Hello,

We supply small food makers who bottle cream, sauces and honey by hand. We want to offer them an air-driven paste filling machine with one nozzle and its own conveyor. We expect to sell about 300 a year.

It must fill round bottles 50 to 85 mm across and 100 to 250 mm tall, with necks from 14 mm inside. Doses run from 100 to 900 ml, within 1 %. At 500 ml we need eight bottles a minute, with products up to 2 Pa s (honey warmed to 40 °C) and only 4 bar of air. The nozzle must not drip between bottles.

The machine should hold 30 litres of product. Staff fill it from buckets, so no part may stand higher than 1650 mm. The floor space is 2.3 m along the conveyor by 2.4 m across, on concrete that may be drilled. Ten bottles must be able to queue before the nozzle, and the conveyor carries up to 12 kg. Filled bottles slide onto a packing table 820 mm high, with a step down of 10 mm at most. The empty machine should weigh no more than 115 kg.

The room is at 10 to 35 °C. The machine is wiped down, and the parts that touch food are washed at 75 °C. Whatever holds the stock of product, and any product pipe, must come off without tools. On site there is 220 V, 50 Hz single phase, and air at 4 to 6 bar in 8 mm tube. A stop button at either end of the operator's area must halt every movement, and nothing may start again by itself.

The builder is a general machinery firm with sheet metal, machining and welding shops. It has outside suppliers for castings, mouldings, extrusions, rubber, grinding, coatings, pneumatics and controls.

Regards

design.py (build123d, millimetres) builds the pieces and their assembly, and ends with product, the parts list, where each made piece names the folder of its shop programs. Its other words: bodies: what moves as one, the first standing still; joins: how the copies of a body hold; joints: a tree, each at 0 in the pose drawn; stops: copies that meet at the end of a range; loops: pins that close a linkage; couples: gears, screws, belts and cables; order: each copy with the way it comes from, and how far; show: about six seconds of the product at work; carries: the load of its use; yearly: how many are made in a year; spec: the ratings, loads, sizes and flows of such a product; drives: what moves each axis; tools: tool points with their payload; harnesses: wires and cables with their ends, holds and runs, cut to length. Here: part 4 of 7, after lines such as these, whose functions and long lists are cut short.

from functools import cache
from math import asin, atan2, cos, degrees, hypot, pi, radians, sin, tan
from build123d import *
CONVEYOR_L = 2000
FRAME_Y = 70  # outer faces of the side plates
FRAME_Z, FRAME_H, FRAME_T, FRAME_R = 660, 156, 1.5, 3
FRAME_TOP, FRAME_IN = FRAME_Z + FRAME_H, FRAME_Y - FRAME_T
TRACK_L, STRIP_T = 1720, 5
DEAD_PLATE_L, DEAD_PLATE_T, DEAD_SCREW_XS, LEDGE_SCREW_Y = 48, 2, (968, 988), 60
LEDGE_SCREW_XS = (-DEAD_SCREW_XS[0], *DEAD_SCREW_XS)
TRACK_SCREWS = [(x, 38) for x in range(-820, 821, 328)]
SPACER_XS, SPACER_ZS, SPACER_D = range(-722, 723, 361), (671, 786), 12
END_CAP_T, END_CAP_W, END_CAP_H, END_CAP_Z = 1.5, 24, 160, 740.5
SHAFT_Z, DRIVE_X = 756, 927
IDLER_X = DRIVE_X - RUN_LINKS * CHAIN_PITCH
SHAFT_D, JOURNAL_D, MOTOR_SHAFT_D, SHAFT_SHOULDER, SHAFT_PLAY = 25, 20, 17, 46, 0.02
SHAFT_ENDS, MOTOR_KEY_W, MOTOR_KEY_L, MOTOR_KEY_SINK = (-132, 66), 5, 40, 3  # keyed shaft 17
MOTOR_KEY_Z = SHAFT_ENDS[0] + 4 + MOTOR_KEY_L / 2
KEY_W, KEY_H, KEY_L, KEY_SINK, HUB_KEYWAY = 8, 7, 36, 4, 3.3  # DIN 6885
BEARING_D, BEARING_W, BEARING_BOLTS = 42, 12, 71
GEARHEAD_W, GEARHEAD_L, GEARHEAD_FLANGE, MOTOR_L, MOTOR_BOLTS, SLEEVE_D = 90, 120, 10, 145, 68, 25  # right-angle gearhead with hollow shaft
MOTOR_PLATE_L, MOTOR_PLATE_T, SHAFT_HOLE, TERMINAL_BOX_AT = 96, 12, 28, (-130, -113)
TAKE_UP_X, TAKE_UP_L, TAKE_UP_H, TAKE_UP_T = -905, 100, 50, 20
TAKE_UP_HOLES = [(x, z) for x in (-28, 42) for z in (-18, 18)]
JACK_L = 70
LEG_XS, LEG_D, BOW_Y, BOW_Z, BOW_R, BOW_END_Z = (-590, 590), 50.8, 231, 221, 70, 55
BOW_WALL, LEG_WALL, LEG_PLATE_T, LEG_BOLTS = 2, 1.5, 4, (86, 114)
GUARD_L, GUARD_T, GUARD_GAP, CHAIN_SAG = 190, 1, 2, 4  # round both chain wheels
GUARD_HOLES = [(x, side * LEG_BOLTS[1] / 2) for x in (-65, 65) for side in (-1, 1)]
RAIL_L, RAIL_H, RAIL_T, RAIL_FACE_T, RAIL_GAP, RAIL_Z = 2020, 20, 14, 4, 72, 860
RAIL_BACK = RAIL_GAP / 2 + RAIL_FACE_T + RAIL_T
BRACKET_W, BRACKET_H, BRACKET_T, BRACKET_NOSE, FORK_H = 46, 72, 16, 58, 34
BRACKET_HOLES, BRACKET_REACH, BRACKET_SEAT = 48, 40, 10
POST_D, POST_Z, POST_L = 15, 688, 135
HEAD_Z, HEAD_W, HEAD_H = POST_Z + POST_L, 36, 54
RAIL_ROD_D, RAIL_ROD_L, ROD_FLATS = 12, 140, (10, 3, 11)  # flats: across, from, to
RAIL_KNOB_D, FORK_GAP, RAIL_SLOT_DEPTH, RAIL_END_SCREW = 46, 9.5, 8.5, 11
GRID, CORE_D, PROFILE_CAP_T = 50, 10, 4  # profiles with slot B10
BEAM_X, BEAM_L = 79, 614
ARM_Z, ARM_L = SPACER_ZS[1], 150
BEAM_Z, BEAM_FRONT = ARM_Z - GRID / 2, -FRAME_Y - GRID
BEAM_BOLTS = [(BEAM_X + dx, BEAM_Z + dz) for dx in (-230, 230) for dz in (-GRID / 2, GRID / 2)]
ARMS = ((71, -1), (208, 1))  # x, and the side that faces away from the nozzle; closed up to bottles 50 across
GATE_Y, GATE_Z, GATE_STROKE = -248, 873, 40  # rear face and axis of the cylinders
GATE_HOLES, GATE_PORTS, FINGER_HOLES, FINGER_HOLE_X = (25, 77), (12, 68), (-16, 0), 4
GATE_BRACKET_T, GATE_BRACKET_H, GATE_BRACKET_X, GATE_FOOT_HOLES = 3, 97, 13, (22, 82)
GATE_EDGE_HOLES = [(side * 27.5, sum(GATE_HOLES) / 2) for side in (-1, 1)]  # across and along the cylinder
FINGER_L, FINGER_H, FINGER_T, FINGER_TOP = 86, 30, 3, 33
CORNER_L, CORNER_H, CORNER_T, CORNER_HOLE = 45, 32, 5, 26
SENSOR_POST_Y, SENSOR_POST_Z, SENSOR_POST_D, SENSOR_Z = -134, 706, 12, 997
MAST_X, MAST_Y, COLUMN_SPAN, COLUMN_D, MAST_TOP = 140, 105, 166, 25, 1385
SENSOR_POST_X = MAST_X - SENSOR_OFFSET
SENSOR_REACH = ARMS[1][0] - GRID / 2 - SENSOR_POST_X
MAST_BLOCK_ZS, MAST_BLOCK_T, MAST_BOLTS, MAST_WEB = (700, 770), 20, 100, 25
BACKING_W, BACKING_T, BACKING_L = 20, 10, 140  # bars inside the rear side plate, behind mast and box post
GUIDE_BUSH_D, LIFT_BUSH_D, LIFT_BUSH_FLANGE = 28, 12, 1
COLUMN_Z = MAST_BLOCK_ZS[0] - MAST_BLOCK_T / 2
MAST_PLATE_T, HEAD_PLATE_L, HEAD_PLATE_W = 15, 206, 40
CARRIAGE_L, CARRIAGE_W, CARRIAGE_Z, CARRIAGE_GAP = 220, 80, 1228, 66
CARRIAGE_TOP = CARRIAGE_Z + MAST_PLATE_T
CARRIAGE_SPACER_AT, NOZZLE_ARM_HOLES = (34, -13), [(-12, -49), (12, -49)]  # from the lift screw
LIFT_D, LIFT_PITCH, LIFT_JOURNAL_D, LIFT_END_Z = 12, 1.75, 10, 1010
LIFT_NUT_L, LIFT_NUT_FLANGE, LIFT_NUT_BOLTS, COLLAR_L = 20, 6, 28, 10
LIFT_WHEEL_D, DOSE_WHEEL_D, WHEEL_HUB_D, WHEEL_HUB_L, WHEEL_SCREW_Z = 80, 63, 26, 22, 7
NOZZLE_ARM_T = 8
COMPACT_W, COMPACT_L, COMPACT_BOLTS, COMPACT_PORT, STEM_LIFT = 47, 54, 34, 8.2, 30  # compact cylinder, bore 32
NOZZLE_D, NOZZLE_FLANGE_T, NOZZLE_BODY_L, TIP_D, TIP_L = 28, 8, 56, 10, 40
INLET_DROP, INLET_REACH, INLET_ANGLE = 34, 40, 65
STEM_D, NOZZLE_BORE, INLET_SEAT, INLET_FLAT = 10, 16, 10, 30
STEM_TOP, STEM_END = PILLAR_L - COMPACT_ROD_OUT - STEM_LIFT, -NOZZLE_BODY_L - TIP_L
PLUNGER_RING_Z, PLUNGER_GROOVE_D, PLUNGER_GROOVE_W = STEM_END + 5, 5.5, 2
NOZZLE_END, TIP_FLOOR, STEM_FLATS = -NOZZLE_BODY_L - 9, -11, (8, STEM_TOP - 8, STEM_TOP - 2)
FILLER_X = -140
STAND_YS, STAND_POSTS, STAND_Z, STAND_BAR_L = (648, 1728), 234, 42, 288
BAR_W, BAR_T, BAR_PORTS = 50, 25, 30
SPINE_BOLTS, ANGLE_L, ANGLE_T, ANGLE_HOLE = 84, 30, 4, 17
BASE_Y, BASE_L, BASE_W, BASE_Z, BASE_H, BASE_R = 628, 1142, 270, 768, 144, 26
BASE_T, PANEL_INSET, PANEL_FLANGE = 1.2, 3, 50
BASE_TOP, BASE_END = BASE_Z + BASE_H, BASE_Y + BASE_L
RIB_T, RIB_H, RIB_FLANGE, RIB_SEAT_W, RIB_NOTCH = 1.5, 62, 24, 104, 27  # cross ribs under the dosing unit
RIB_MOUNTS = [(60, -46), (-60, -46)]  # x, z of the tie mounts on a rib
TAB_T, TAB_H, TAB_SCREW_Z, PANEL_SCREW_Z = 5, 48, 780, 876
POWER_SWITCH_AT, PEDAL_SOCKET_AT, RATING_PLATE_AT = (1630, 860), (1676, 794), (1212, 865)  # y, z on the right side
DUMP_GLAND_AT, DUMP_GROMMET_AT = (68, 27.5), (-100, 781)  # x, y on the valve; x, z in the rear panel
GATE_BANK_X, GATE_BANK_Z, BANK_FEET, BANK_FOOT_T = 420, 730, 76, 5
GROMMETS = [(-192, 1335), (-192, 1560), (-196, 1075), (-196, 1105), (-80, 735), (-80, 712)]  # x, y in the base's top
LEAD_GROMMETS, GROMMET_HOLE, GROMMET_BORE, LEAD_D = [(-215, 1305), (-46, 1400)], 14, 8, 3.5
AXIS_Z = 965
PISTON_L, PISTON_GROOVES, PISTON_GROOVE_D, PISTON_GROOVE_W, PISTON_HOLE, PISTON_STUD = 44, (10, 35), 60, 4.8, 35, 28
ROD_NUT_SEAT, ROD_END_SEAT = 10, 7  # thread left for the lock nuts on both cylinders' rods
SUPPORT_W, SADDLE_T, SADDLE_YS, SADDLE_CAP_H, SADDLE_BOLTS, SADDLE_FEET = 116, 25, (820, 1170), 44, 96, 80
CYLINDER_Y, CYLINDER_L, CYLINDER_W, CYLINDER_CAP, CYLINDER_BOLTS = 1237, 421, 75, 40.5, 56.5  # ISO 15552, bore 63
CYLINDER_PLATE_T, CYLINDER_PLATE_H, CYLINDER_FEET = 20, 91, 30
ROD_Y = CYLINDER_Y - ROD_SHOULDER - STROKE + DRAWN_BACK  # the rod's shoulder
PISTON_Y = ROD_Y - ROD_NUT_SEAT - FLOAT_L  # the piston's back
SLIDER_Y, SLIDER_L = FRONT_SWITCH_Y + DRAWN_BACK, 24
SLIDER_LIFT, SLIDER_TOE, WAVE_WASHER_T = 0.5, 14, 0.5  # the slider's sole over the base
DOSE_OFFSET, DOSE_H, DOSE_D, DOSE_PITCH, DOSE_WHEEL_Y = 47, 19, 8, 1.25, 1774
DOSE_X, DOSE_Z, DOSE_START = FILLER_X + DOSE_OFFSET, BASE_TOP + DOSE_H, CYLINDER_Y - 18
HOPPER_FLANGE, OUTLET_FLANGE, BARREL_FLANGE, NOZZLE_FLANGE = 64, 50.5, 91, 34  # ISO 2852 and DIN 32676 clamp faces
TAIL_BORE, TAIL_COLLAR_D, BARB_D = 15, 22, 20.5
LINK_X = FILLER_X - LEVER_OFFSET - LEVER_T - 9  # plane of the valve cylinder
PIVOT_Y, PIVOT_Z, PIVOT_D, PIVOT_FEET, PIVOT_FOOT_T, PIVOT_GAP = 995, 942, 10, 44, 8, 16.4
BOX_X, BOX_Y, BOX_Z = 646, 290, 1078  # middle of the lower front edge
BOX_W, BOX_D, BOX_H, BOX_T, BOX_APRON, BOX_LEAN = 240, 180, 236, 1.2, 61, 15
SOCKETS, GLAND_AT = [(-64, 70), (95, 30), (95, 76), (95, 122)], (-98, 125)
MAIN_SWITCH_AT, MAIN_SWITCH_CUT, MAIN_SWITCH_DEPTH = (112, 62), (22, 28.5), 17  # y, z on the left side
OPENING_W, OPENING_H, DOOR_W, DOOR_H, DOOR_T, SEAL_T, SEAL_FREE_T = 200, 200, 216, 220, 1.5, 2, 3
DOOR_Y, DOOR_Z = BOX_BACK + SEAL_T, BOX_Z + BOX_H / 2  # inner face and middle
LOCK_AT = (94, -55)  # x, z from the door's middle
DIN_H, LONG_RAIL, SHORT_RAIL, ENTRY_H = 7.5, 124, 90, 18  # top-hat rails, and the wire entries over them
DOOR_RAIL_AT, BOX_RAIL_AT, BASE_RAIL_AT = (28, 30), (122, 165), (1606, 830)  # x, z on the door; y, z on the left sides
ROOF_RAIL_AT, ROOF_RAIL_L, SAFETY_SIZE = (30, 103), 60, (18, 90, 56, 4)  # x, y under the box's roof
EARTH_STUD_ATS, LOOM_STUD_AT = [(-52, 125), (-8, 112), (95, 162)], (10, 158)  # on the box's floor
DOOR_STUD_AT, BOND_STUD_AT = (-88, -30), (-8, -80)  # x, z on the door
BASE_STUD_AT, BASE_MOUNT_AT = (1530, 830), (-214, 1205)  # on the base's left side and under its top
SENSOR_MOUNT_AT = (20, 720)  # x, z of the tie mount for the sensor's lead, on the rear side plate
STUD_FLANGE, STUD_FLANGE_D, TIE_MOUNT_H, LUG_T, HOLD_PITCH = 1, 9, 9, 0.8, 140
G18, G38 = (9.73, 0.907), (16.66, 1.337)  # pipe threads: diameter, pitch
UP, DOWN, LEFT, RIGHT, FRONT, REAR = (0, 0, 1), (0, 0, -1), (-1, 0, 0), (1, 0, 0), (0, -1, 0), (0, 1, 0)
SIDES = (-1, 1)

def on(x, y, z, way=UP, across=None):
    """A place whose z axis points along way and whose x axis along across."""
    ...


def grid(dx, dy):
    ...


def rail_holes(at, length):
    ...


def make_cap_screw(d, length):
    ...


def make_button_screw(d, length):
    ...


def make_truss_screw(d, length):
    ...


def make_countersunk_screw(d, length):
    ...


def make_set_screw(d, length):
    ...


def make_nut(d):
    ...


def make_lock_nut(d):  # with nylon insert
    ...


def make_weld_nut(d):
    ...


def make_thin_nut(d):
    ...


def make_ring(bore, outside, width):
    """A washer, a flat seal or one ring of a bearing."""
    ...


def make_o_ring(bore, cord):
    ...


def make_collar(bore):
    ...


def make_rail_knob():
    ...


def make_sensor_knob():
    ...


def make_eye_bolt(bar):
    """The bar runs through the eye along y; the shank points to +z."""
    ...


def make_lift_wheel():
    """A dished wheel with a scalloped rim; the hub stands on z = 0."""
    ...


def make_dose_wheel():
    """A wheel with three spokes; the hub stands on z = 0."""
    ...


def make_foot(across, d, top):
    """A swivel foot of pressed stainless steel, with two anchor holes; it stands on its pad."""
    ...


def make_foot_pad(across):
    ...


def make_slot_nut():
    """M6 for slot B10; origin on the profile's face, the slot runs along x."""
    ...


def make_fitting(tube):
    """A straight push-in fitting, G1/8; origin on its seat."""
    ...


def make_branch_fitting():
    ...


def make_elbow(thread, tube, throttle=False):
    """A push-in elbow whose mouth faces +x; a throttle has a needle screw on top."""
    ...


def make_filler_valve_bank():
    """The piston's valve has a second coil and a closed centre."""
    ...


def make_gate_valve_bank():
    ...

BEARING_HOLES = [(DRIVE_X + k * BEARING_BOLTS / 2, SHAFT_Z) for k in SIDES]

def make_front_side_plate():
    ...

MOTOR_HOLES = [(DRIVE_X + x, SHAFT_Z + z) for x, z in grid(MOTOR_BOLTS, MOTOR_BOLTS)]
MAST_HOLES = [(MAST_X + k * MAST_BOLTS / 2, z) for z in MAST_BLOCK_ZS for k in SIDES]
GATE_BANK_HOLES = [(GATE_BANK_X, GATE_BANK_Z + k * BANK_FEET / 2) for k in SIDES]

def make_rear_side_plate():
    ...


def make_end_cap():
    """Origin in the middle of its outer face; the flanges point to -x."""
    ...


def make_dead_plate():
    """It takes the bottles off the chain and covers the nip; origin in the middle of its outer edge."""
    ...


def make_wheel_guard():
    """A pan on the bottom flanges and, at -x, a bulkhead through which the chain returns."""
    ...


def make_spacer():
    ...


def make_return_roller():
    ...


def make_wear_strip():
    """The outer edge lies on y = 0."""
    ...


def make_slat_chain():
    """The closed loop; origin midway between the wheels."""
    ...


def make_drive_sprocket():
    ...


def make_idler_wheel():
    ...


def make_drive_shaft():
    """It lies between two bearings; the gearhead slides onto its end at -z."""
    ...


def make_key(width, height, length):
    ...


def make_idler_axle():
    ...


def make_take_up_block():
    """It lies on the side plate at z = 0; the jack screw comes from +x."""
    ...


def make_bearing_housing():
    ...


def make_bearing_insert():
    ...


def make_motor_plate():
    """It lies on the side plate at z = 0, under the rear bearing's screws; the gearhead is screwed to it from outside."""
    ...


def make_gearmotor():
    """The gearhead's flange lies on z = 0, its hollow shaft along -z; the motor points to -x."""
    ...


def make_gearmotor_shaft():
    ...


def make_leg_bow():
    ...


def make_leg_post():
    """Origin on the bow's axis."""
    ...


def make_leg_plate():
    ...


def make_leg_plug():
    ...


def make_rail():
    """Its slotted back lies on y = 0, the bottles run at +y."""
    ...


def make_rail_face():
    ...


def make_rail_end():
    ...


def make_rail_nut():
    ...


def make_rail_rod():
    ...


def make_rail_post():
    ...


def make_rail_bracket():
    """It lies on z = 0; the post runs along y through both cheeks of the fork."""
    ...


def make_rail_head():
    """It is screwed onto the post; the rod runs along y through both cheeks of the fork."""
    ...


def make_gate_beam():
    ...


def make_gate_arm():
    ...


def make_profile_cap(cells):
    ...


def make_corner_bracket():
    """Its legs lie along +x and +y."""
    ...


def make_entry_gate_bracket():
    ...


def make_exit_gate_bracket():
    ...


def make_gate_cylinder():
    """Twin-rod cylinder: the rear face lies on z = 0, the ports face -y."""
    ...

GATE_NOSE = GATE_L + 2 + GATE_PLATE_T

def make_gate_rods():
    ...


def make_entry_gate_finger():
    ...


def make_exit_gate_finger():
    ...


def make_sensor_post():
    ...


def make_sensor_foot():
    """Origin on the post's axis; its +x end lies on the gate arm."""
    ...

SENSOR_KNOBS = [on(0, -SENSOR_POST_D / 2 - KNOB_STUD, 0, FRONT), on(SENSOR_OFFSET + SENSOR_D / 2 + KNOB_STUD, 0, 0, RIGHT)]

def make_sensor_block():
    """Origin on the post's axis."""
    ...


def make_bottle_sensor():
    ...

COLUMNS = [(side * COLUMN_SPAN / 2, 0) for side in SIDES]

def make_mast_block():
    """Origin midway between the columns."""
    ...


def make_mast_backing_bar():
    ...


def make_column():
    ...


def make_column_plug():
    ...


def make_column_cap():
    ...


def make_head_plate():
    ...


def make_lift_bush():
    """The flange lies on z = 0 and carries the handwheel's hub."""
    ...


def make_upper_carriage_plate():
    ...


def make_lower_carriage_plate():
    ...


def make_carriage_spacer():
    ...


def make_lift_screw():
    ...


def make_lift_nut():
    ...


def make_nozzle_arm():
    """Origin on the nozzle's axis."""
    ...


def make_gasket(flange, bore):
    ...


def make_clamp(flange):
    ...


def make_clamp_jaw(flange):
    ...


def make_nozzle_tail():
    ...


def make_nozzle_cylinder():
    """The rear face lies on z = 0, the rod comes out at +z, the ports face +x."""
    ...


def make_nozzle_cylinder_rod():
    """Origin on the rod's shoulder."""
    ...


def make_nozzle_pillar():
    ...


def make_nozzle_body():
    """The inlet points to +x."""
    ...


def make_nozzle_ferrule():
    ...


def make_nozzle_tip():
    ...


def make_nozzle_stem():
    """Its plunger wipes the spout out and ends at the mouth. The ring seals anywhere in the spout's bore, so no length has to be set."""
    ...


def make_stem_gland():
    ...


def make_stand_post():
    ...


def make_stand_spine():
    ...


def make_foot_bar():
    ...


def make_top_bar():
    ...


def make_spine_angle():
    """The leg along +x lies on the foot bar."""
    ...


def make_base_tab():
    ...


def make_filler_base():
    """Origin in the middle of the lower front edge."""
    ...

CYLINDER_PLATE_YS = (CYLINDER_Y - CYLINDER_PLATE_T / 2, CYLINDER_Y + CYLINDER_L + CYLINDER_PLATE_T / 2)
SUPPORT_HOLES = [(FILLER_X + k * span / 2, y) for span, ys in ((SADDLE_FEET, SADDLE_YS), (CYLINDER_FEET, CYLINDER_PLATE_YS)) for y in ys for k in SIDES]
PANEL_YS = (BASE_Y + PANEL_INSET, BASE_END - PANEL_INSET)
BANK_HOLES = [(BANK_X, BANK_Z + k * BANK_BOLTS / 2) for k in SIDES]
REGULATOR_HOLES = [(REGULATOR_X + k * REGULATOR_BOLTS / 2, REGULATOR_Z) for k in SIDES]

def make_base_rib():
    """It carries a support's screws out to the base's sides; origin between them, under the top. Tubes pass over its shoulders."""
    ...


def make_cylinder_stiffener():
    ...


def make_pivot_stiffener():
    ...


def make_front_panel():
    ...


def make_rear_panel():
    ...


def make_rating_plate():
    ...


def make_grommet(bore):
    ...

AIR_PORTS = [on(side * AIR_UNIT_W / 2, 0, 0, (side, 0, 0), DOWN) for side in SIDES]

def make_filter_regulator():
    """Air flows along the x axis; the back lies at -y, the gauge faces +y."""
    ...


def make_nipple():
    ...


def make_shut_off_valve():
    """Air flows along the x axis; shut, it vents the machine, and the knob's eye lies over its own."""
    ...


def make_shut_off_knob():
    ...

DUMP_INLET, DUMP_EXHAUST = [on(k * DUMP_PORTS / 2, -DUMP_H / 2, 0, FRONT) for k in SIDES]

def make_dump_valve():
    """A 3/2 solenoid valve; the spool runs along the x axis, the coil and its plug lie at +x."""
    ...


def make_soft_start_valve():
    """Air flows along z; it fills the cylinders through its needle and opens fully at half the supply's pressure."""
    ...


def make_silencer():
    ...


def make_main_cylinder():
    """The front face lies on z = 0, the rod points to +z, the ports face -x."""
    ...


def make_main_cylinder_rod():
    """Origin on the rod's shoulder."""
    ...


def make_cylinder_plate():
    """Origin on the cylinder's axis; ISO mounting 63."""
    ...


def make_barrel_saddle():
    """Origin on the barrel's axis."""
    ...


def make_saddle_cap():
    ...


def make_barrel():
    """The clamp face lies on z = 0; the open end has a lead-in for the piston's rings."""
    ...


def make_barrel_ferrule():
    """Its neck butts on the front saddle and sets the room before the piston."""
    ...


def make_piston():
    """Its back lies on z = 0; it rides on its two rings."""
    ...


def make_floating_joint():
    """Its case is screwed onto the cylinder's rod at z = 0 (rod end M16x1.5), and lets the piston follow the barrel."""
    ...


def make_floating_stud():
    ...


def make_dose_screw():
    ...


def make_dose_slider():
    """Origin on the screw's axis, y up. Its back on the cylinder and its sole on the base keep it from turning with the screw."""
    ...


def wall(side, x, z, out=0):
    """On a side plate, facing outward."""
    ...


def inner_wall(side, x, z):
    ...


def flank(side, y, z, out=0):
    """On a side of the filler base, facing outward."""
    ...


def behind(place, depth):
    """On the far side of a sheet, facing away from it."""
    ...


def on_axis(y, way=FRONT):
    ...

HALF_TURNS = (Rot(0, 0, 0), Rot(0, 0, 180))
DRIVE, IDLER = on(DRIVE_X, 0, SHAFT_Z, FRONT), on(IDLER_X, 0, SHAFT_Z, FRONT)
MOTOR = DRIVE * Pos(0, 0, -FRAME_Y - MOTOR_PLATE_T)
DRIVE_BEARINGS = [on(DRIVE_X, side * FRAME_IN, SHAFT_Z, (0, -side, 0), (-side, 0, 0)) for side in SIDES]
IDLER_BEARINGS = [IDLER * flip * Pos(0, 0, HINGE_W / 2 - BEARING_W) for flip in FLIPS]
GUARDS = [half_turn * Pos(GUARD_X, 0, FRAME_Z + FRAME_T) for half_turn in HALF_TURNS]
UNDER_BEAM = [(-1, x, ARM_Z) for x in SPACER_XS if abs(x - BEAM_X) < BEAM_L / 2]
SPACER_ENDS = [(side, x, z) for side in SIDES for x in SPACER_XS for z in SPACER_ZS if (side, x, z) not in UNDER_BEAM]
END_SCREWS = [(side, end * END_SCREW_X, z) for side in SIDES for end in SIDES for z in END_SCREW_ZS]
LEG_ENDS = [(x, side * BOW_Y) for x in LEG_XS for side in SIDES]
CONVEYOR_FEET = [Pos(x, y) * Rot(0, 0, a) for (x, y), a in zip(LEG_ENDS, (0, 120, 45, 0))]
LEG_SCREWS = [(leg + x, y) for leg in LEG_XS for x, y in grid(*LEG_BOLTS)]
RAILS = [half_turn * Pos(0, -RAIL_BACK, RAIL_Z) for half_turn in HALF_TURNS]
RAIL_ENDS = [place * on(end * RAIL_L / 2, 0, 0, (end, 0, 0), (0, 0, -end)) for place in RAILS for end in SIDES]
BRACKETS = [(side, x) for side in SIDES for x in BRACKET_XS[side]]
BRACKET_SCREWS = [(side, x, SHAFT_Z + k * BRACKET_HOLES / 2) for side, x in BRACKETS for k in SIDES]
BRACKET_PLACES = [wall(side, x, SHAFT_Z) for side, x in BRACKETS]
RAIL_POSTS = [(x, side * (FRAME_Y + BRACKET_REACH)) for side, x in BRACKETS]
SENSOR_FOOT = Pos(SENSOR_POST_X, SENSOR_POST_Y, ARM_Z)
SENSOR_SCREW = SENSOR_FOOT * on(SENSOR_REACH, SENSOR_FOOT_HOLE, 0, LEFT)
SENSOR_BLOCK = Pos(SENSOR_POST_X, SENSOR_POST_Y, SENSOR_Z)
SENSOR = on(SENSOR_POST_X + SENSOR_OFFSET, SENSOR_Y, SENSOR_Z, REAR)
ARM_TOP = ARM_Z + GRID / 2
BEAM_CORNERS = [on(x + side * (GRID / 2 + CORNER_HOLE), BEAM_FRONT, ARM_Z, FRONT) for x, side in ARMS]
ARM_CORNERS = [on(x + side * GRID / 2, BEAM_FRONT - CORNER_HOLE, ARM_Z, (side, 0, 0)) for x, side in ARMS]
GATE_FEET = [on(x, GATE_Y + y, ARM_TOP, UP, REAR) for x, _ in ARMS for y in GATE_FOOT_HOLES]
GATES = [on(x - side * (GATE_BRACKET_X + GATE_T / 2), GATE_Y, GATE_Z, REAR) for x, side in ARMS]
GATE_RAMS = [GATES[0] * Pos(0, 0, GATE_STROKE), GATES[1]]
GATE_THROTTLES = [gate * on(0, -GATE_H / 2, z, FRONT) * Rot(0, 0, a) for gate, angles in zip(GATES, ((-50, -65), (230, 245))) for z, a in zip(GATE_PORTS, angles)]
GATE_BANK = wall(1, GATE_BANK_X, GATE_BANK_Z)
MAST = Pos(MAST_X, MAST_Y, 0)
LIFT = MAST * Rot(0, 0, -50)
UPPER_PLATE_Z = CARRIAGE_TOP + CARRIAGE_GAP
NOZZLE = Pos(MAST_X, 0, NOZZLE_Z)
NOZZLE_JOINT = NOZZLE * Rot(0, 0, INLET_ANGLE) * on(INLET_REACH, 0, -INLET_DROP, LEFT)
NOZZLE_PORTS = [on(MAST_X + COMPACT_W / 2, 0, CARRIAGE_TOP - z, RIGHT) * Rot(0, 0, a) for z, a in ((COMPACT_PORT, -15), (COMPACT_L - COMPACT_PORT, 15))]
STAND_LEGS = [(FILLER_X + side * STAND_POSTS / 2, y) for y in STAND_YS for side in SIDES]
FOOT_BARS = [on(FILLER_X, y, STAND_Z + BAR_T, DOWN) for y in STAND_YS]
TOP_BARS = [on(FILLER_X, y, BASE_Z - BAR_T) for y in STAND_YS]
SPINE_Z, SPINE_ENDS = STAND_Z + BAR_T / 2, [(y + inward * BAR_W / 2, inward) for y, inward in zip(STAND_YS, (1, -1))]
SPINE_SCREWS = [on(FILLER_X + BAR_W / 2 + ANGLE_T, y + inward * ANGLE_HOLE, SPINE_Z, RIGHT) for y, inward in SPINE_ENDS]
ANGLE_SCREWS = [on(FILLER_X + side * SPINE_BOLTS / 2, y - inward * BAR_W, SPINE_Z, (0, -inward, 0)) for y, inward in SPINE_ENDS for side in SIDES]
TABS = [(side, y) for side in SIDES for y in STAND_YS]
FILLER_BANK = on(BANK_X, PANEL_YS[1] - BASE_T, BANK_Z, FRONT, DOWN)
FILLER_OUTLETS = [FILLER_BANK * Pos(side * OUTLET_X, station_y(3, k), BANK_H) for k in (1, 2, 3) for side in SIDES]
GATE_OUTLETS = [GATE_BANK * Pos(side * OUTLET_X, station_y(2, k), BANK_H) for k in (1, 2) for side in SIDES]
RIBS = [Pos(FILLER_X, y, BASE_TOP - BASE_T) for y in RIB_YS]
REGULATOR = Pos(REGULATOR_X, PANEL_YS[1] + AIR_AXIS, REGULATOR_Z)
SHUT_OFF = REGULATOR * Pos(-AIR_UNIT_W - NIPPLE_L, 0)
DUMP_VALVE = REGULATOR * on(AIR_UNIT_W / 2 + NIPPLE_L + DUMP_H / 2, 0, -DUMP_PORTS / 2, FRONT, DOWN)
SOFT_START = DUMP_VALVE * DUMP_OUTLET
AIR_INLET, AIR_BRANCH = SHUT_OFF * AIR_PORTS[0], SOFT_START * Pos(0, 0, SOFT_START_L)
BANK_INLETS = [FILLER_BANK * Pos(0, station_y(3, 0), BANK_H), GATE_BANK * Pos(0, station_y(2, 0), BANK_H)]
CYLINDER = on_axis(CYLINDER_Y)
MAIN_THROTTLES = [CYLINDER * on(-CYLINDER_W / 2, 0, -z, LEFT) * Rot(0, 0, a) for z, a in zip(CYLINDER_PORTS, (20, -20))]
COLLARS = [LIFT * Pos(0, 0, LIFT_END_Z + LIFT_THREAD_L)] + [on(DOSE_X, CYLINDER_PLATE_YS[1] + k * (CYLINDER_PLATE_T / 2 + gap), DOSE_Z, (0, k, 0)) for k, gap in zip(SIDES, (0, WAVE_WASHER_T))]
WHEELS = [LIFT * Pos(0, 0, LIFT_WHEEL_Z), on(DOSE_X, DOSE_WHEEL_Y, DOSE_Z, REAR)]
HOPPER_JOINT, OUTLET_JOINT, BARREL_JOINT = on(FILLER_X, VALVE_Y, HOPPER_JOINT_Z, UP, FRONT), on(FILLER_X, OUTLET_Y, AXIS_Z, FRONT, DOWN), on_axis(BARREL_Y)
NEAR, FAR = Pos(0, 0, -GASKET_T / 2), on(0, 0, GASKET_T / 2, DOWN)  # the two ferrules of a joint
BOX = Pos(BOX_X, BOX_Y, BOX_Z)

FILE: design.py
BOX_SOCKETS, CORD_GLAND = [BOX * on(x, y, 0, DOWN) for x, y in SOCKETS], BOX * on(*GLAND_AT, 0, DOWN)
PEDAL_SOCKET = flank(1, *PEDAL_SOCKET_AT)
DOOR = on(BOX_X, DOOR_Y, DOOR_Z, FRONT)
LOCK = behind(DOOR * Pos(*LOCK_AT), DOOR_T)
MAIN_SWITCH = BOX * on(-BOX_W / 2, *MAIN_SWITCH_AT, LEFT, FRONT)
BASE_WALL = FILLER_X - BASE_W / 2 + BASE_T
DOOR_RAIL, BOX_RAIL, BASE_RAIL = DOOR * Pos(*DOOR_RAIL_AT), BOX * on(BOX_T - BOX_W / 2, *BOX_RAIL_AT, RIGHT), on(BASE_WALL, *BASE_RAIL_AT, RIGHT)
RAIL_SCREWS = [(rail * Pos(*hole), sheet) for rail, length, sheet in ((DOOR_RAIL, LONG_RAIL, DOOR_T), (BOX_RAIL, SHORT_RAIL, BOX_T), (BASE_RAIL, SHORT_RAIL, BASE_T)) for hole in rail_holes((0, 0), length)]
BOX_STRIP, PLC = [DOOR_RAIL * Pos(x, 0, DIN_H) for x in (-31, 28)]
RELAY, SUPPLY, BREAKER = [BOX_RAIL * Pos(x, 0, DIN_H) for x in (-36, -11, 25)]
BASE_STRIP = BASE_RAIL * Pos(0, 0, DIN_H)
ROOF = BOX * on(*ROOF_RAIL_AT, BOX_H - BOX_T, DOWN, REAR)
ROOF_RAIL, ROOF_STUDS = ROOF * Pos(0, 0, STUD_FLANGE), [ROOF * Pos(*hole) for hole in rail_holes((0, 0), ROOF_RAIL_L)]
SAFETY_RELAY = ROOF_RAIL * Pos(0, 0, DIN_H)
EARTH_STUDS = [BOX * Pos(x, y, BOX_T) for x, y in EARTH_STUD_ATS] + [on(BASE_WALL, *BASE_STUD_AT, RIGHT), DOOR * Pos(*BOND_STUD_AT)]
LOOM_STUDS = [BOX * Pos(*LOOM_STUD_AT, BOX_T) * Rot(0, 0, 90), DOOR * Pos(*DOOR_STUD_AT)]
MOUNT_SCREWS = [(Pos(*BASE_MOUNT_AT, BASE_TOP), BASE_T)] + [(RIBS[1] * on(x, RIB_FLANGE / 2, z, REAR, UP), RIB_T) for x, z in RIB_MOUNTS] + [(inner_wall(1, *SENSOR_MOUNT_AT), FRAME_T)]
TIE_MOUNTS = LOOM_STUDS + [behind(screw, sheet - STUD_FLANGE) for screw, sheet in MOUNT_SCREWS]
DUMP_GROMMET = on(DUMP_GROMMET_AT[0], PANEL_YS[1], DUMP_GROMMET_AT[1], REAR)

if __name__ == "__main__":
    assembly = Compound(children=[
        Pos(0, -FRAME_Y, FRAME_Z) * make_front_side_plate(),  # Front side plate-1
        Pos(0, FRAME_Y, FRAME_Z) * make_rear_side_plate(),  # Rear side plate-1
        *[on(x, 0, z, FRONT) * make_spacer() for z in SPACER_ZS for x in SPACER_XS],  # Spacer
        *[wall(*end) * make_truss_screw(6, 12) for end in SPACER_ENDS],  # Spacer screw
        *[wall(*end) * make_cap_screw(6, 12) for end in UNDER_BEAM],  # Slot spacer screw
        *[on(x, 0, SPACER_ZS[0], FRONT) * make_return_roller() for x in SPACER_XS],  # Return roller
        *[half_turn * Pos(0, -FRAME_Y, FRAME_TOP) * make_wear_strip() for half_turn in HALF_TURNS],  # Wear strip
        *[Pos(x, side * y, FRAME_TOP + STRIP_T - 0.5) * make_countersunk_screw(4, 12) for side in SIDES for x, y in TRACK_SCREWS + [(LEDGE_SCREW_XS[0], LEDGE_SCREW_Y)]],  # Strip screw
        *[on(x, side * y, FRAME_TOP - FRAME_T, DOWN) * make_lock_nut(4) for side in SIDES for x, y in TRACK_SCREWS],  # Strip nut
        *[on(x, side * LEDGE_SCREW_Y, FRAME_TOP - FRAME_T, DOWN) * make_weld_nut(4) for side in SIDES for x in LEDGE_SCREW_XS],  # Ledge nut
        Pos(CONVEYOR_L / 2, 0, FRAME_TOP + STRIP_T) * make_dead_plate(),  # Dead plate-1
        *[Pos(DEAD_SCREW_XS[1], side * LEDGE_SCREW_Y, FRAME_TOP) * make_ring(4.3, 10, STRIP_T) for side in SIDES],  # Dead plate spacer
        *[Pos(x, side * LEDGE_SCREW_Y, FRAME_TOP + STRIP_T + DEAD_PLATE_T) * make_button_screw(4, 16) for side in SIDES for x in DEAD_SCREW_XS],  # Dead plate screw
        *[half_turn * Pos(CONVEYOR_L / 2, 0, END_CAP_Z) * make_end_cap() for half_turn in HALF_TURNS],  # End cap
        *[wall(*screw, END_CAP_T) * make_truss_screw(8, 12) for screw in END_SCREWS],  # End cap screw
        *[inner_wall(*screw) * make_weld_nut(8) for screw in END_SCREWS],  # End cap nut
        *[place * make_wheel_guard() for place in GUARDS],  # Wheel guard
        *[behind(place * Pos(x, y), FRAME_T) * make_button_screw(5, 10) for place in GUARDS for x, y in GUARD_HOLES],  # Guard screw
        *[place * Pos(x, y, GUARD_T) * make_weld_nut(5) for place in GUARDS for x, y in GUARD_HOLES],  # Guard nut
        Pos((DRIVE_X + IDLER_X) / 2, 0, SHAFT_Z) * make_slat_chain(),  # Slat chain-1
        DRIVE * make_drive_sprocket(),  # Drive sprocket-1
        DRIVE * make_drive_shaft(),  # Drive shaft-1
        Pos(DRIVE_X, 0, SHAFT_Z + SHAFT_D / 2 - KEY_SINK) * make_key(KEY_W, KEY_H, KEY_L),  # Sprocket key-1
        Pos(DRIVE_X, -MOTOR_KEY_Z, SHAFT_Z + MOTOR_SHAFT_D / 2 - MOTOR_KEY_SINK) * make_key(MOTOR_KEY_W, MOTOR_KEY_W, MOTOR_KEY_L),  # Motor key-1
        Pos(DRIVE_X, 0, SHAFT_Z + SHAFT_D / 2 + 19) * make_set_screw(6, 16),  # Sprocket screw-1
        *[place * make_bearing_housing() for place in DRIVE_BEARINGS],  # Bearing housing
        *[place * make_bearing_insert() for place in DRIVE_BEARINGS],  # Bearing insert
        *[place * on(0, -JOURNAL_D / 2 - 5, 19, FRONT) * make_set_screw(5, 5) for place in DRIVE_BEARINGS],  # Bearing set screw
        *[wall(-1, x, z) * make_truss_screw(10, 20) for x, z in BEARING_HOLES],  # Bearing screw
        wall(1, DRIVE_X, SHAFT_Z) * make_motor_plate(),  # Motor plate-1
        *[wall(1, x, z, MOTOR_PLATE_T) * make_countersunk_screw(10, 35) for x, z in BEARING_HOLES],  # Motor plate screw
        *[inner_wall(side, x, z) * Pos(0, 0, 8) * make_nut(10) for side in SIDES for x, z in BEARING_HOLES],  # Bearing nut
        MOTOR * make_gearmotor(),  # Gearmotor-1
        MOTOR * make_gearmotor_shaft(),  # Gearmotor shaft-1
        *[wall(1, x, z, MOTOR_PLATE_T + GEARHEAD_FLANGE) * make_cap_screw(6, 20) for x, z in MOTOR_HOLES],  # Motor screw
        IDLER * make_idler_wheel(),  # Idler wheel-1
        IDLER * make_idler_axle(),  # Idler axle-1
        *[place * make_ring(JOURNAL_D, 27, BEARING_W) for place in IDLER_BEARINGS],  # Idler inner ring
        *[place * make_ring(27.2, BEARING_D, BEARING_W) for place in IDLER_BEARINGS],  # Idler outer ring
        *[wall(side, TAKE_UP_X, SHAFT_Z) * make_take_up_block() for side in SIDES],  # Take-up block
        *[wall(side, TAKE_UP_X + x, SHAFT_Z + z, TAKE_UP_T - 5) * make_cap_screw(5, 25) for side in SIDES for x, z in TAKE_UP_HOLES],  # Take-up screw
        *[inner_wall(side, TAKE_UP_X + x, SHAFT_Z + z) * make_nut(5) for side in SIDES for x, z in TAKE_UP_HOLES],  # Take-up nut
        *[on(IDLER_X + JOURNAL_D / 2 - 0.05 + JACK_L, side * (FRAME_Y + TAKE_UP_T / 2), SHAFT_Z, RIGHT) * make_cap_screw(8, JACK_L) for side in SIDES],  # Jack screw
        *[on(TAKE_UP_X + TAKE_UP_L / 2, side * (FRAME_Y + TAKE_UP_T / 2), SHAFT_Z, RIGHT) * make_nut(8) for side in SIDES],  # Jack nut
        *[Pos(x, 0, BOW_Z) * make_leg_bow() for x in LEG_XS],  # Leg bow
        *[Pos(x, 0, BOW_Z) * make_leg_post() for x in LEG_XS],  # Leg post
        *[Pos(x, 0, FRAME_Z - LEG_PLATE_T) * make_leg_plate() for x in LEG_XS],  # Leg plate
        *[Pos(x, y, BOW_END_Z) * make_leg_plug() for x, y in LEG_ENDS],  # Leg plug
        *[on(x, y, FRAME_Z - LEG_PLATE_T, DOWN) * make_cap_screw(6, 12) for x, y in LEG_SCREWS],  # Leg screw
        *[Pos(x, y, FRAME_Z + FRAME_T) * make_weld_nut(6) for x, y in LEG_SCREWS],  # Leg nut
        *[place * make_foot(100, 16, 100) for place in CONVEYOR_FEET],  # Conveyor foot
        *[place * make_foot_pad(100) for place in CONVEYOR_FEET],  # Conveyor foot pad
        *[on(x, y, BOW_END_Z, DOWN) * make_thin_nut(16) for x, y in LEG_ENDS],  # Conveyor foot nut
        *[place * make_rail() for place in RAILS],  # Rail
        *[place * make_rail_face() for place in RAILS],  # Rail face
        *[place * make_rail_end() for place in RAIL_ENDS],  # Rail end
        *[place * on(0, RAIL_SLOT_DEPTH - 8, -RAIL_END_SCREW, FRONT) * make_set_screw(4, 8) for place in RAIL_ENDS],  # Rail end screw
        *[on(x, side * RAIL_BACK, RAIL_Z, (0, side, 0)) * make_rail_nut() for side, x in BRACKETS],  # Rail nut
        *[on(x, side * RAIL_BACK, RAIL_Z, (0, side, 0)) * make_rail_rod() for side, x in BRACKETS],  # Rail rod
        *[Pos(x, y, POST_Z) * make_rail_post() for x, y in RAIL_POSTS],  # Rail post

        *[Pos(x, y, HEAD_Z) * make_rail_head() for x, y in RAIL_POSTS],  # Rail head
        *[Pos(x, y, RAIL_Z) * make_eye_bolt(RAIL_ROD_D) for x, y in RAIL_POSTS],  # Rod eye bolt
        *[Pos(x, y, HEAD_Z + HEAD_H) * make_rail_knob() for x, y in RAIL_POSTS],  # Rod knob
        *[place * make_rail_bracket() for place in BRACKET_PLACES],  # Rail bracket
        *[place * Pos(0, 0, BRACKET_REACH) * make_eye_bolt(POST_D) for place in BRACKET_PLACES],  # Post eye bolt
        *[place * Pos(0, 0, BRACKET_NOSE) * make_rail_knob() for place in BRACKET_PLACES],  # Post knob
        *[wall(*screw, BRACKET_SEAT) * make_cap_screw(6, 20) for screw in BRACKET_SCREWS],  # Bracket screw
        *[inner_wall(*screw) * make_nut(6) for screw in BRACKET_SCREWS],  # Bracket nut
        on(BEAM_X - BEAM_L / 2, BEAM_FRONT + GRID / 2, BEAM_Z, RIGHT) * make_gate_beam(),  # Gate beam-1
        *[on(BEAM_X + end * BEAM_L / 2, BEAM_FRONT + GRID / 2, BEAM_Z, (end, 0, 0)) * make_profile_cap(2) for end in SIDES],  # Beam cap
        *[inner_wall(-1, x, z) * make_cap_screw(6, 12) for x, z in BEAM_BOLTS],  # Beam screw
        *[place * make_slot_nut() for place in [on(x, -FRAME_Y, z, REAR) for x, z in BEAM_BOLTS] + BEAM_CORNERS],  # Beam nut
        *[on(x, BEAM_FRONT, ARM_Z, FRONT) * make_gate_arm() for x, _ in ARMS],  # Gate arm
        *[on(x, BEAM_FRONT - ARM_L, ARM_Z, FRONT) * make_profile_cap(1) for x, _ in ARMS],  # Arm cap
        *[place * make_slot_nut() for place in ARM_CORNERS + GATE_FEET + [SENSOR_SCREW]],  # Arm nut
        *[on(x + side * GRID / 2, BEAM_FRONT, ARM_Z, (0, 0, -side), (side, 0, 0)) * make_corner_bracket() for x, side in ARMS],  # Corner bracket
        *[place * Pos(0, 0, CORNER_T) * make_cap_screw(6, 16) for place in ARM_CORNERS + BEAM_CORNERS],  # Corner screw
        Pos(ARMS[0][0], GATE_Y, ARM_TOP) * make_entry_gate_bracket(),  # Entry gate bracket-1
        Pos(ARMS[1][0], GATE_Y, ARM_TOP) * make_exit_gate_bracket(),  # Exit gate bracket-1
        *[place * Pos(0, 0, GATE_BRACKET_T) * make_cap_screw(6, 12) for place in GATE_FEET],  # Gate foot screw
        *[place * make_gate_cylinder() for place in GATES],  # Gate cylinder
        *[place * make_gate_rods() for place in GATE_RAMS],  # Gate rods
        *[on(x - side * (GATE_BRACKET_X - GATE_BRACKET_T), GATE_Y + y, GATE_Z, (side, 0, 0)) * make_button_screw(5, 16) for x, side in ARMS for y in GATE_HOLES],  # Gate screw
        *[on(x - side * (GATE_BRACKET_X - GATE_BRACKET_T), GATE_Y + y, GATE_Z + z, (side, 0, 0)) * make_button_screw(4, 16) for x, side in ARMS for z, y in GATE_EDGE_HOLES],  # Gate edge screw
        GATE_RAMS[0] * on(0, 0, GATE_NOSE, FRONT) * make_entry_gate_finger(),  # Entry gate finger-1
        GATE_RAMS[1] * on(0, 0, GATE_NOSE, FRONT) * make_exit_gate_finger(),  # Exit gate finger-1
        *[place * Pos(side * FINGER_HOLE_X, -z, GATE_NOSE + FINGER_T) * make_button_screw(4, 10) for side, place in zip(SIDES, GATE_RAMS) for z in FINGER_HOLES],  # Finger screw
        *[place * make_elbow(5, 6, True) for place in GATE_THROTTLES],  # Gate throttle
        SENSOR_FOOT * make_sensor_foot(),  # Sensor foot-1
        SENSOR_SCREW * Pos(0, 0, SENSOR_REACH + 10) * make_cap_screw(6, 80),  # Sensor foot screw-1
        SENSOR_FOOT * on(-SENSOR_POST_D / 2 - 10, 0, 0, LEFT) * make_set_screw(6, 10),  # Sensor set screw-1
        Pos(SENSOR_POST_X, SENSOR_POST_Y, SENSOR_POST_Z) * make_sensor_post(),  # Sensor post-1
        SENSOR_BLOCK * make_sensor_block(),  # Sensor block-1
        *[SENSOR_BLOCK * place * make_sensor_knob() for place in SENSOR_KNOBS],  # Sensor knob
        SENSOR * make_bottle_sensor(),  # Bottle sensor-1
        GATE_BANK * make_gate_valve_bank(),  # Gate valve bank-1
        *[wall(1, x, z, BANK_FOOT_T) * make_cap_screw(5, 12) for x, z in GATE_BANK_HOLES],  # Gate bank screw
        *[inner_wall(1, x, z) * make_weld_nut(5) for x, z in GATE_BANK_HOLES],  # Gate bank nut
        *[MAST * Pos(0, 0, z) * make_mast_block() for z in MAST_BLOCK_ZS],  # Mast block
        *[inner_wall(1, MAST_X + k * MAST_BOLTS / 2, sum(MAST_BLOCK_ZS) / 2) * make_mast_backing_bar() for k in SIDES],  # Mast backing bar
        *[inner_wall(1, x, z) * Pos(0, 0, BACKING_T) * make_button_screw(8, 30) for x, z in MAST_HOLES],  # Mast screw
        *[MAST * Pos(x, y, COLUMN_Z) * make_column() for x, y in COLUMNS],  # Column
        *[MAST * Pos(x, y, MAST_TOP) * make_column_plug() for x, y in COLUMNS],  # Column plug
        *[MAST * Pos(x, y, COLUMN_Z) * make_column_cap() for x, y in COLUMNS],  # Column cap
        *[MAST * on(x, COLUMN_D / 2 + 10, z, REAR) * make_set_screw(8, 10) for z in MAST_BLOCK_ZS for x, _ in COLUMNS],  # Column set screw
        MAST * Pos(0, 0, MAST_TOP) * make_head_plate(),  # Head plate-1
        MAST * Pos(0, 0, MAST_TOP + MAST_PLATE_T) * make_lift_bush(),  # Lift bush-1
        *[MAST * Pos(x, y, MAST_TOP + MAST_PLATE_T - 8) * make_cap_screw(8, 20) for x, y in COLUMNS],  # Head screw
        LIFT * Pos(0, 0, LIFT_END_Z) * make_lift_screw(),  # Lift screw-1
        COLLARS[0] * make_collar(LIFT_JOURNAL_D),  # Lift collar-1
        COLLARS[0] * on(LIFT_JOURNAL_D / 2 + 5, 0, COLLAR_L / 2, RIGHT) * make_set_screw(5, 5),  # Lift collar screw-1
        LIFT * Pos(0, 0, LIFT_END_Z - 1.2) * make_ring(5.3, 15, 1.2),  # Stop washer-1
        LIFT * on(0, 0, LIFT_END_Z - 1.2, DOWN) * make_button_screw(5, 10),  # Stop screw-1
        WHEELS[0] * make_lift_wheel(),  # Lift wheel-1
        WHEELS[1] * make_dose_wheel(),  # Dose wheel-1
        *[wheel * on(-bore / 2 - 7, 0, WHEEL_SCREW_Z, LEFT) * make_set_screw(5, 8) for wheel, bore in zip(WHEELS, (LIFT_JOURNAL_D, DOSE_D))],  # Wheel screw
        MAST * Pos(0, 0, CARRIAGE_Z) * make_lower_carriage_plate(),  # Lower carriage plate-1
        MAST * Pos(0, 0, UPPER_PLATE_Z) * make_upper_carriage_plate(),  # Upper carriage plate-1
        *[MAST * Pos(x, y, z) * make_ring(COLUMN_D + 0.15, GUIDE_BUSH_D + 0.06, MAST_PLATE_T) for z in (CARRIAGE_Z, UPPER_PLATE_Z) for x, y in COLUMNS],  # Guide bush
        MAST * Pos(*CARRIAGE_SPACER_AT, CARRIAGE_TOP) * make_carriage_spacer(),  # Carriage spacer-1
        *[MAST * on(*CARRIAGE_SPACER_AT, z, way) * make_cap_screw(12, 25) for z, way in ((CARRIAGE_TOP - 4, DOWN), (UPPER_PLATE_Z + 4, UP))],  # Carriage screw
        MAST * Pos(0, 0, CARRIAGE_Z) * make_lift_nut(),  # Lift nut-1
        *[MAST * on(0, k * LIFT_NUT_BOLTS / 2, CARRIAGE_Z - LIFT_NUT_FLANGE, DOWN) * make_cap_screw(4, 16) for k in SIDES],  # Lift nut screw
        Pos(MAST_X, 0, CARRIAGE_TOP) * make_nozzle_arm(),  # Nozzle arm-1
        *[MAST * Pos(x, y, CARRIAGE_TOP + NOZZLE_ARM_T) * make_cap_screw(6, 20) for x, y in NOZZLE_ARM_HOLES],  # Nozzle arm screw
        on(MAST_X, 0, CARRIAGE_TOP, DOWN) * make_nozzle_cylinder(),  # Nozzle cylinder-1
        *[Pos(MAST_X + x, y, CARRIAGE_TOP + NOZZLE_ARM_T) * make_countersunk_screw(5, 70) for x, y in grid(COMPACT_BOLTS, COMPACT_BOLTS)],  # Nozzle cylinder screw
        NOZZLE * on(0, 0, STEM_TOP, DOWN) * make_nozzle_cylinder_rod(),  # Nozzle cylinder rod-1
        *[place * make_elbow(G18[0], 6) for place in NOZZLE_PORTS],  # Nozzle fitting
        *[NOZZLE * Pos(x, y) * make_nozzle_pillar() for x, y in grid(COMPACT_BOLTS, COMPACT_BOLTS)],  # Nozzle pillar
        NOZZLE * Rot(0, 0, INLET_ANGLE) * make_nozzle_body(),  # Nozzle body-1
        NOZZLE * Pos(0, 0, -NOZZLE_BODY_L) * make_nozzle_tip(),  # Nozzle tip-1
        NOZZLE * Pos(0, 0, NOZZLE_END - 2.25) * make_ring(NOZZLE_BORE, 20, 2.5),  # Tip seal-1
        NOZZLE * make_nozzle_stem(),  # Nozzle stem-1
        NOZZLE * make_stem_gland(),  # Stem gland-1
        NOZZLE * Pos(0, 0, -9.6) * make_o_ring(10, 2),  # Stem ring-1
        NOZZLE * Pos(0, 0, PLUNGER_RING_Z) * make_o_ring(PLUNGER_GROOVE_D, 1.5),  # Plunger ring-1
        NOZZLE_JOINT * FAR * make_nozzle_ferrule(),  # Nozzle ferrule-1
        NOZZLE_JOINT * make_gasket(NOZZLE_FLANGE, TAIL_BORE),  # Nozzle gasket-1
        NOZZLE_JOINT * NEAR * make_nozzle_tail(),  # Nozzle tail-1
        NOZZLE_JOINT * make_clamp(NOZZLE_FLANGE),  # Nozzle clamp-1
        NOZZLE_JOINT * make_clamp_jaw(NOZZLE_FLANGE),  # Nozzle clamp jaw-1
        *[on(x, y, 0, UP, REAR) * make_foot(80, 12, 66) for x, y in STAND_LEGS],  # Stand foot
        *[on(x, y, 0, UP, REAR) * make_foot_pad(80) for x, y in STAND_LEGS],  # Stand foot pad
        *[on(x, y, STAND_Z, DOWN) * make_thin_nut(12) for x, y in STAND_LEGS],  # Stand foot nut
        *[place * make_foot_bar() for place in FOOT_BARS],  # Foot bar
        *[place * make_top_bar() for place in TOP_BARS],  # Top bar
        *[Pos(x, y, STAND_Z + BAR_T) * make_stand_post() for x, y in STAND_LEGS],  # Stand post
        *[place * Pos(x, y, BAR_T - 7) * make_cap_screw(6, 35) for place in FOOT_BARS + TOP_BARS for x, y in grid(STAND_POSTS, BAR_PORTS)],  # Post screw
        on(FILLER_X, SPINE_ENDS[0][0], SPINE_Z, REAR, UP) * make_stand_spine(),  # Stand spine-1
        *[on(FILLER_X + side * BAR_W / 2, y, SPINE_Z, (0, 0, side * inward), (side, 0, 0)) * make_spine_angle() for y, inward in SPINE_ENDS for side in SIDES],  # Spine angle
        *[place * make_cap_screw(6, 60) for place in ANGLE_SCREWS],  # Angle screw
        *[behind(place, BAR_W + ANGLE_T) * make_nut(6) for place in ANGLE_SCREWS],  # Angle nut
        *[place * make_cap_screw(6, 65) for place in SPINE_SCREWS],  # Spine screw
        *[behind(place, BAR_W + 2 * ANGLE_T) * make_nut(6) for place in SPINE_SCREWS],  # Spine nut
        *[flank(side, y, BASE_Z - BAR_T) * make_base_tab() for side, y in TABS],  # Base tab
        *[flank(side, y, BASE_Z - BAR_T / 2, TAB_T) * make_cap_screw(6, 16) for side, y in TABS],  # Tab screw
        *[flank(side, y, TAB_SCREW_Z, TAB_T) * make_button_screw(5, 16) for side, y in TABS],  # Base screw
        *[flank(side, y, PANEL_SCREW_Z) * make_button_screw(5, 10) for side, y in TABS],  # Panel screw
        *[behind(flank(side, y, z), 2 * BASE_T) * make_weld_nut(5) for y in STAND_YS for side in SIDES for z in (TAB_SCREW_Z, PANEL_SCREW_Z)],  # Panel nut
        Pos(FILLER_X, BASE_Y, BASE_Z) * make_filler_base(),  # Filler base-1
        *[place * make_base_rib() for place in RIBS],  # Base rib
        Pos(FILLER_X, CYLINDER_PLATE_YS[1], BASE_TOP - BASE_T) * make_cylinder_stiffener(),  # Cylinder stiffener-1
        on(LINK_X, PIVOT_Y, BASE_TOP - BASE_T, UP, REAR) * make_pivot_stiffener(),  # Pivot stiffener-1
        Pos(FILLER_X, PANEL_YS[0], BASE_Z) * make_front_panel(),  # Front panel-1
        Pos(FILLER_X, PANEL_YS[1], BASE_Z) * make_rear_panel(),  # Rear panel-1
        flank(1, *RATING_PLATE_AT) * make_rating_plate(),  # Rating plate-1
        *[Pos(x, y, BASE_TOP) * make_grommet(GROMMET_BORE) for x, y in GROMMETS],  # Grommet
        *[place * make_grommet(LEAD_D) for place in [Pos(x, y, BASE_TOP) for x, y in LEAD_GROMMETS] + [DUMP_GROMMET]],  # Lead grommet
        FILLER_BANK * make_filler_valve_bank(),  # Filler valve bank-1
        *[on(x, PANEL_YS[1], z, REAR) * make_button_screw(5, 10) for x, z in BANK_HOLES],  # Filler bank screw
        REGULATOR * make_filter_regulator(),  # Filter regulator-1
        *[on(x, PANEL_YS[1] - BASE_T, z, FRONT) * make_button_screw(5, 10) for x, z in REGULATOR_HOLES],  # Regulator screw
        *[REGULATOR * port * make_nipple() for port in AIR_PORTS],  # Nipple
        SHUT_OFF * make_shut_off_valve(),  # Shut-off valve-1
        SHUT_OFF * make_shut_off_knob(),  # Shut-off knob-1
        DUMP_VALVE * make_dump_valve(),  # Dump valve-1
        DUMP_VALVE * DUMP_EXHAUST * make_silencer(),  # Silencer-1
        SOFT_START * HALF_TURNS[1] * make_soft_start_valve(),  # Soft-start valve-1
        AIR_BRANCH * make_branch_fitting(),  # Branch fitting-1
        *[place * make_fitting(8) for place in [AIR_INLET] + BANK_INLETS + FILLER_OUTLETS[:2]],  # Large fitting
        *[place * make_fitting(6) for place in FILLER_OUTLETS[2:] + GATE_OUTLETS],  # Small fitting
        CYLINDER * make_main_cylinder(),  # Main cylinder-1
        on_axis(ROD_Y) * make_main_cylinder_rod(),  # Main cylinder rod-1
        *[place * make_elbow(G38[0], 8, True) for place in MAIN_THROTTLES],  # Main throttle
        *[on_axis(y) * make_cylinder_plate() for y in CYLINDER_PLATE_YS],  # Cylinder plate
        *[on_axis(y, way) * Pos(u, v, CYLINDER_PLATE_T / 2) * make_cap_screw(8, 35) for y, way in zip(CYLINDER_PLATE_YS, (FRONT, REAR)) for u, v in grid(CYLINDER_BOLTS, CYLINDER_BOLTS)],  # Cylinder screw
        *[on_axis(y) * make_barrel_saddle() for y in SADDLE_YS],  # Barrel saddle
        *[on_axis(y) * make_saddle_cap() for y in SADDLE_YS],  # Saddle cap
        *[Pos(FILLER_X + k * SADDLE_BOLTS / 2, y, AXIS_Z + SADDLE_CAP_H - 9) * make_cap_screw(8, 50) for y in SADDLE_YS for k in SIDES],  # Saddle screw
        *[on(x, y, BASE_TOP - BASE_T - RIB_T, DOWN) * make_cap_screw(8, 16) for x, y in SUPPORT_HOLES],  # Support screw
        BARREL_JOINT * NEAR * make_barrel(),  # Barrel-1
        BARREL_JOINT * NEAR * make_barrel_ferrule(),  # Barrel ferrule-1
        on_axis(PISTON_Y) * make_piston(),  # Piston-1
        *[on_axis(PISTON_Y - z) * make_o_ring(60, 3.5) for z in PISTON_GROOVES],  # Piston ring
        on_axis(ROD_Y - ROD_NUT_SEAT) * make_floating_joint(),  # Floating joint-1
        on_axis(ROD_Y - ROD_NUT_SEAT) * make_floating_stud(),  # Floating stud-1
        on_axis(ROD_Y - ROD_NUT_SEAT, REAR) * make_thin_nut(16),  # Piston rod nut-1
        on(DOSE_X, DOSE_START, DOSE_Z, REAR) * make_dose_screw(),  # Dose screw-1
        *[place * make_collar(DOSE_D) for place in COLLARS[1:]],  # Dose collar
        *[place * on(DOSE_D / 2 + 5, 0, COLLAR_L / 2, RIGHT) * make_set_screw(5, 5) for place in COLLARS[1:]],  # Dose collar screw
        behind(COLLARS[2], 0) * make_ring(8.4, 16, WAVE_WASHER_T),  # Dose wave washer-1
        on(DOSE_X, SLIDER_Y, DOSE_Z, FRONT) * make_dose_slider(),  # Dose slider-1
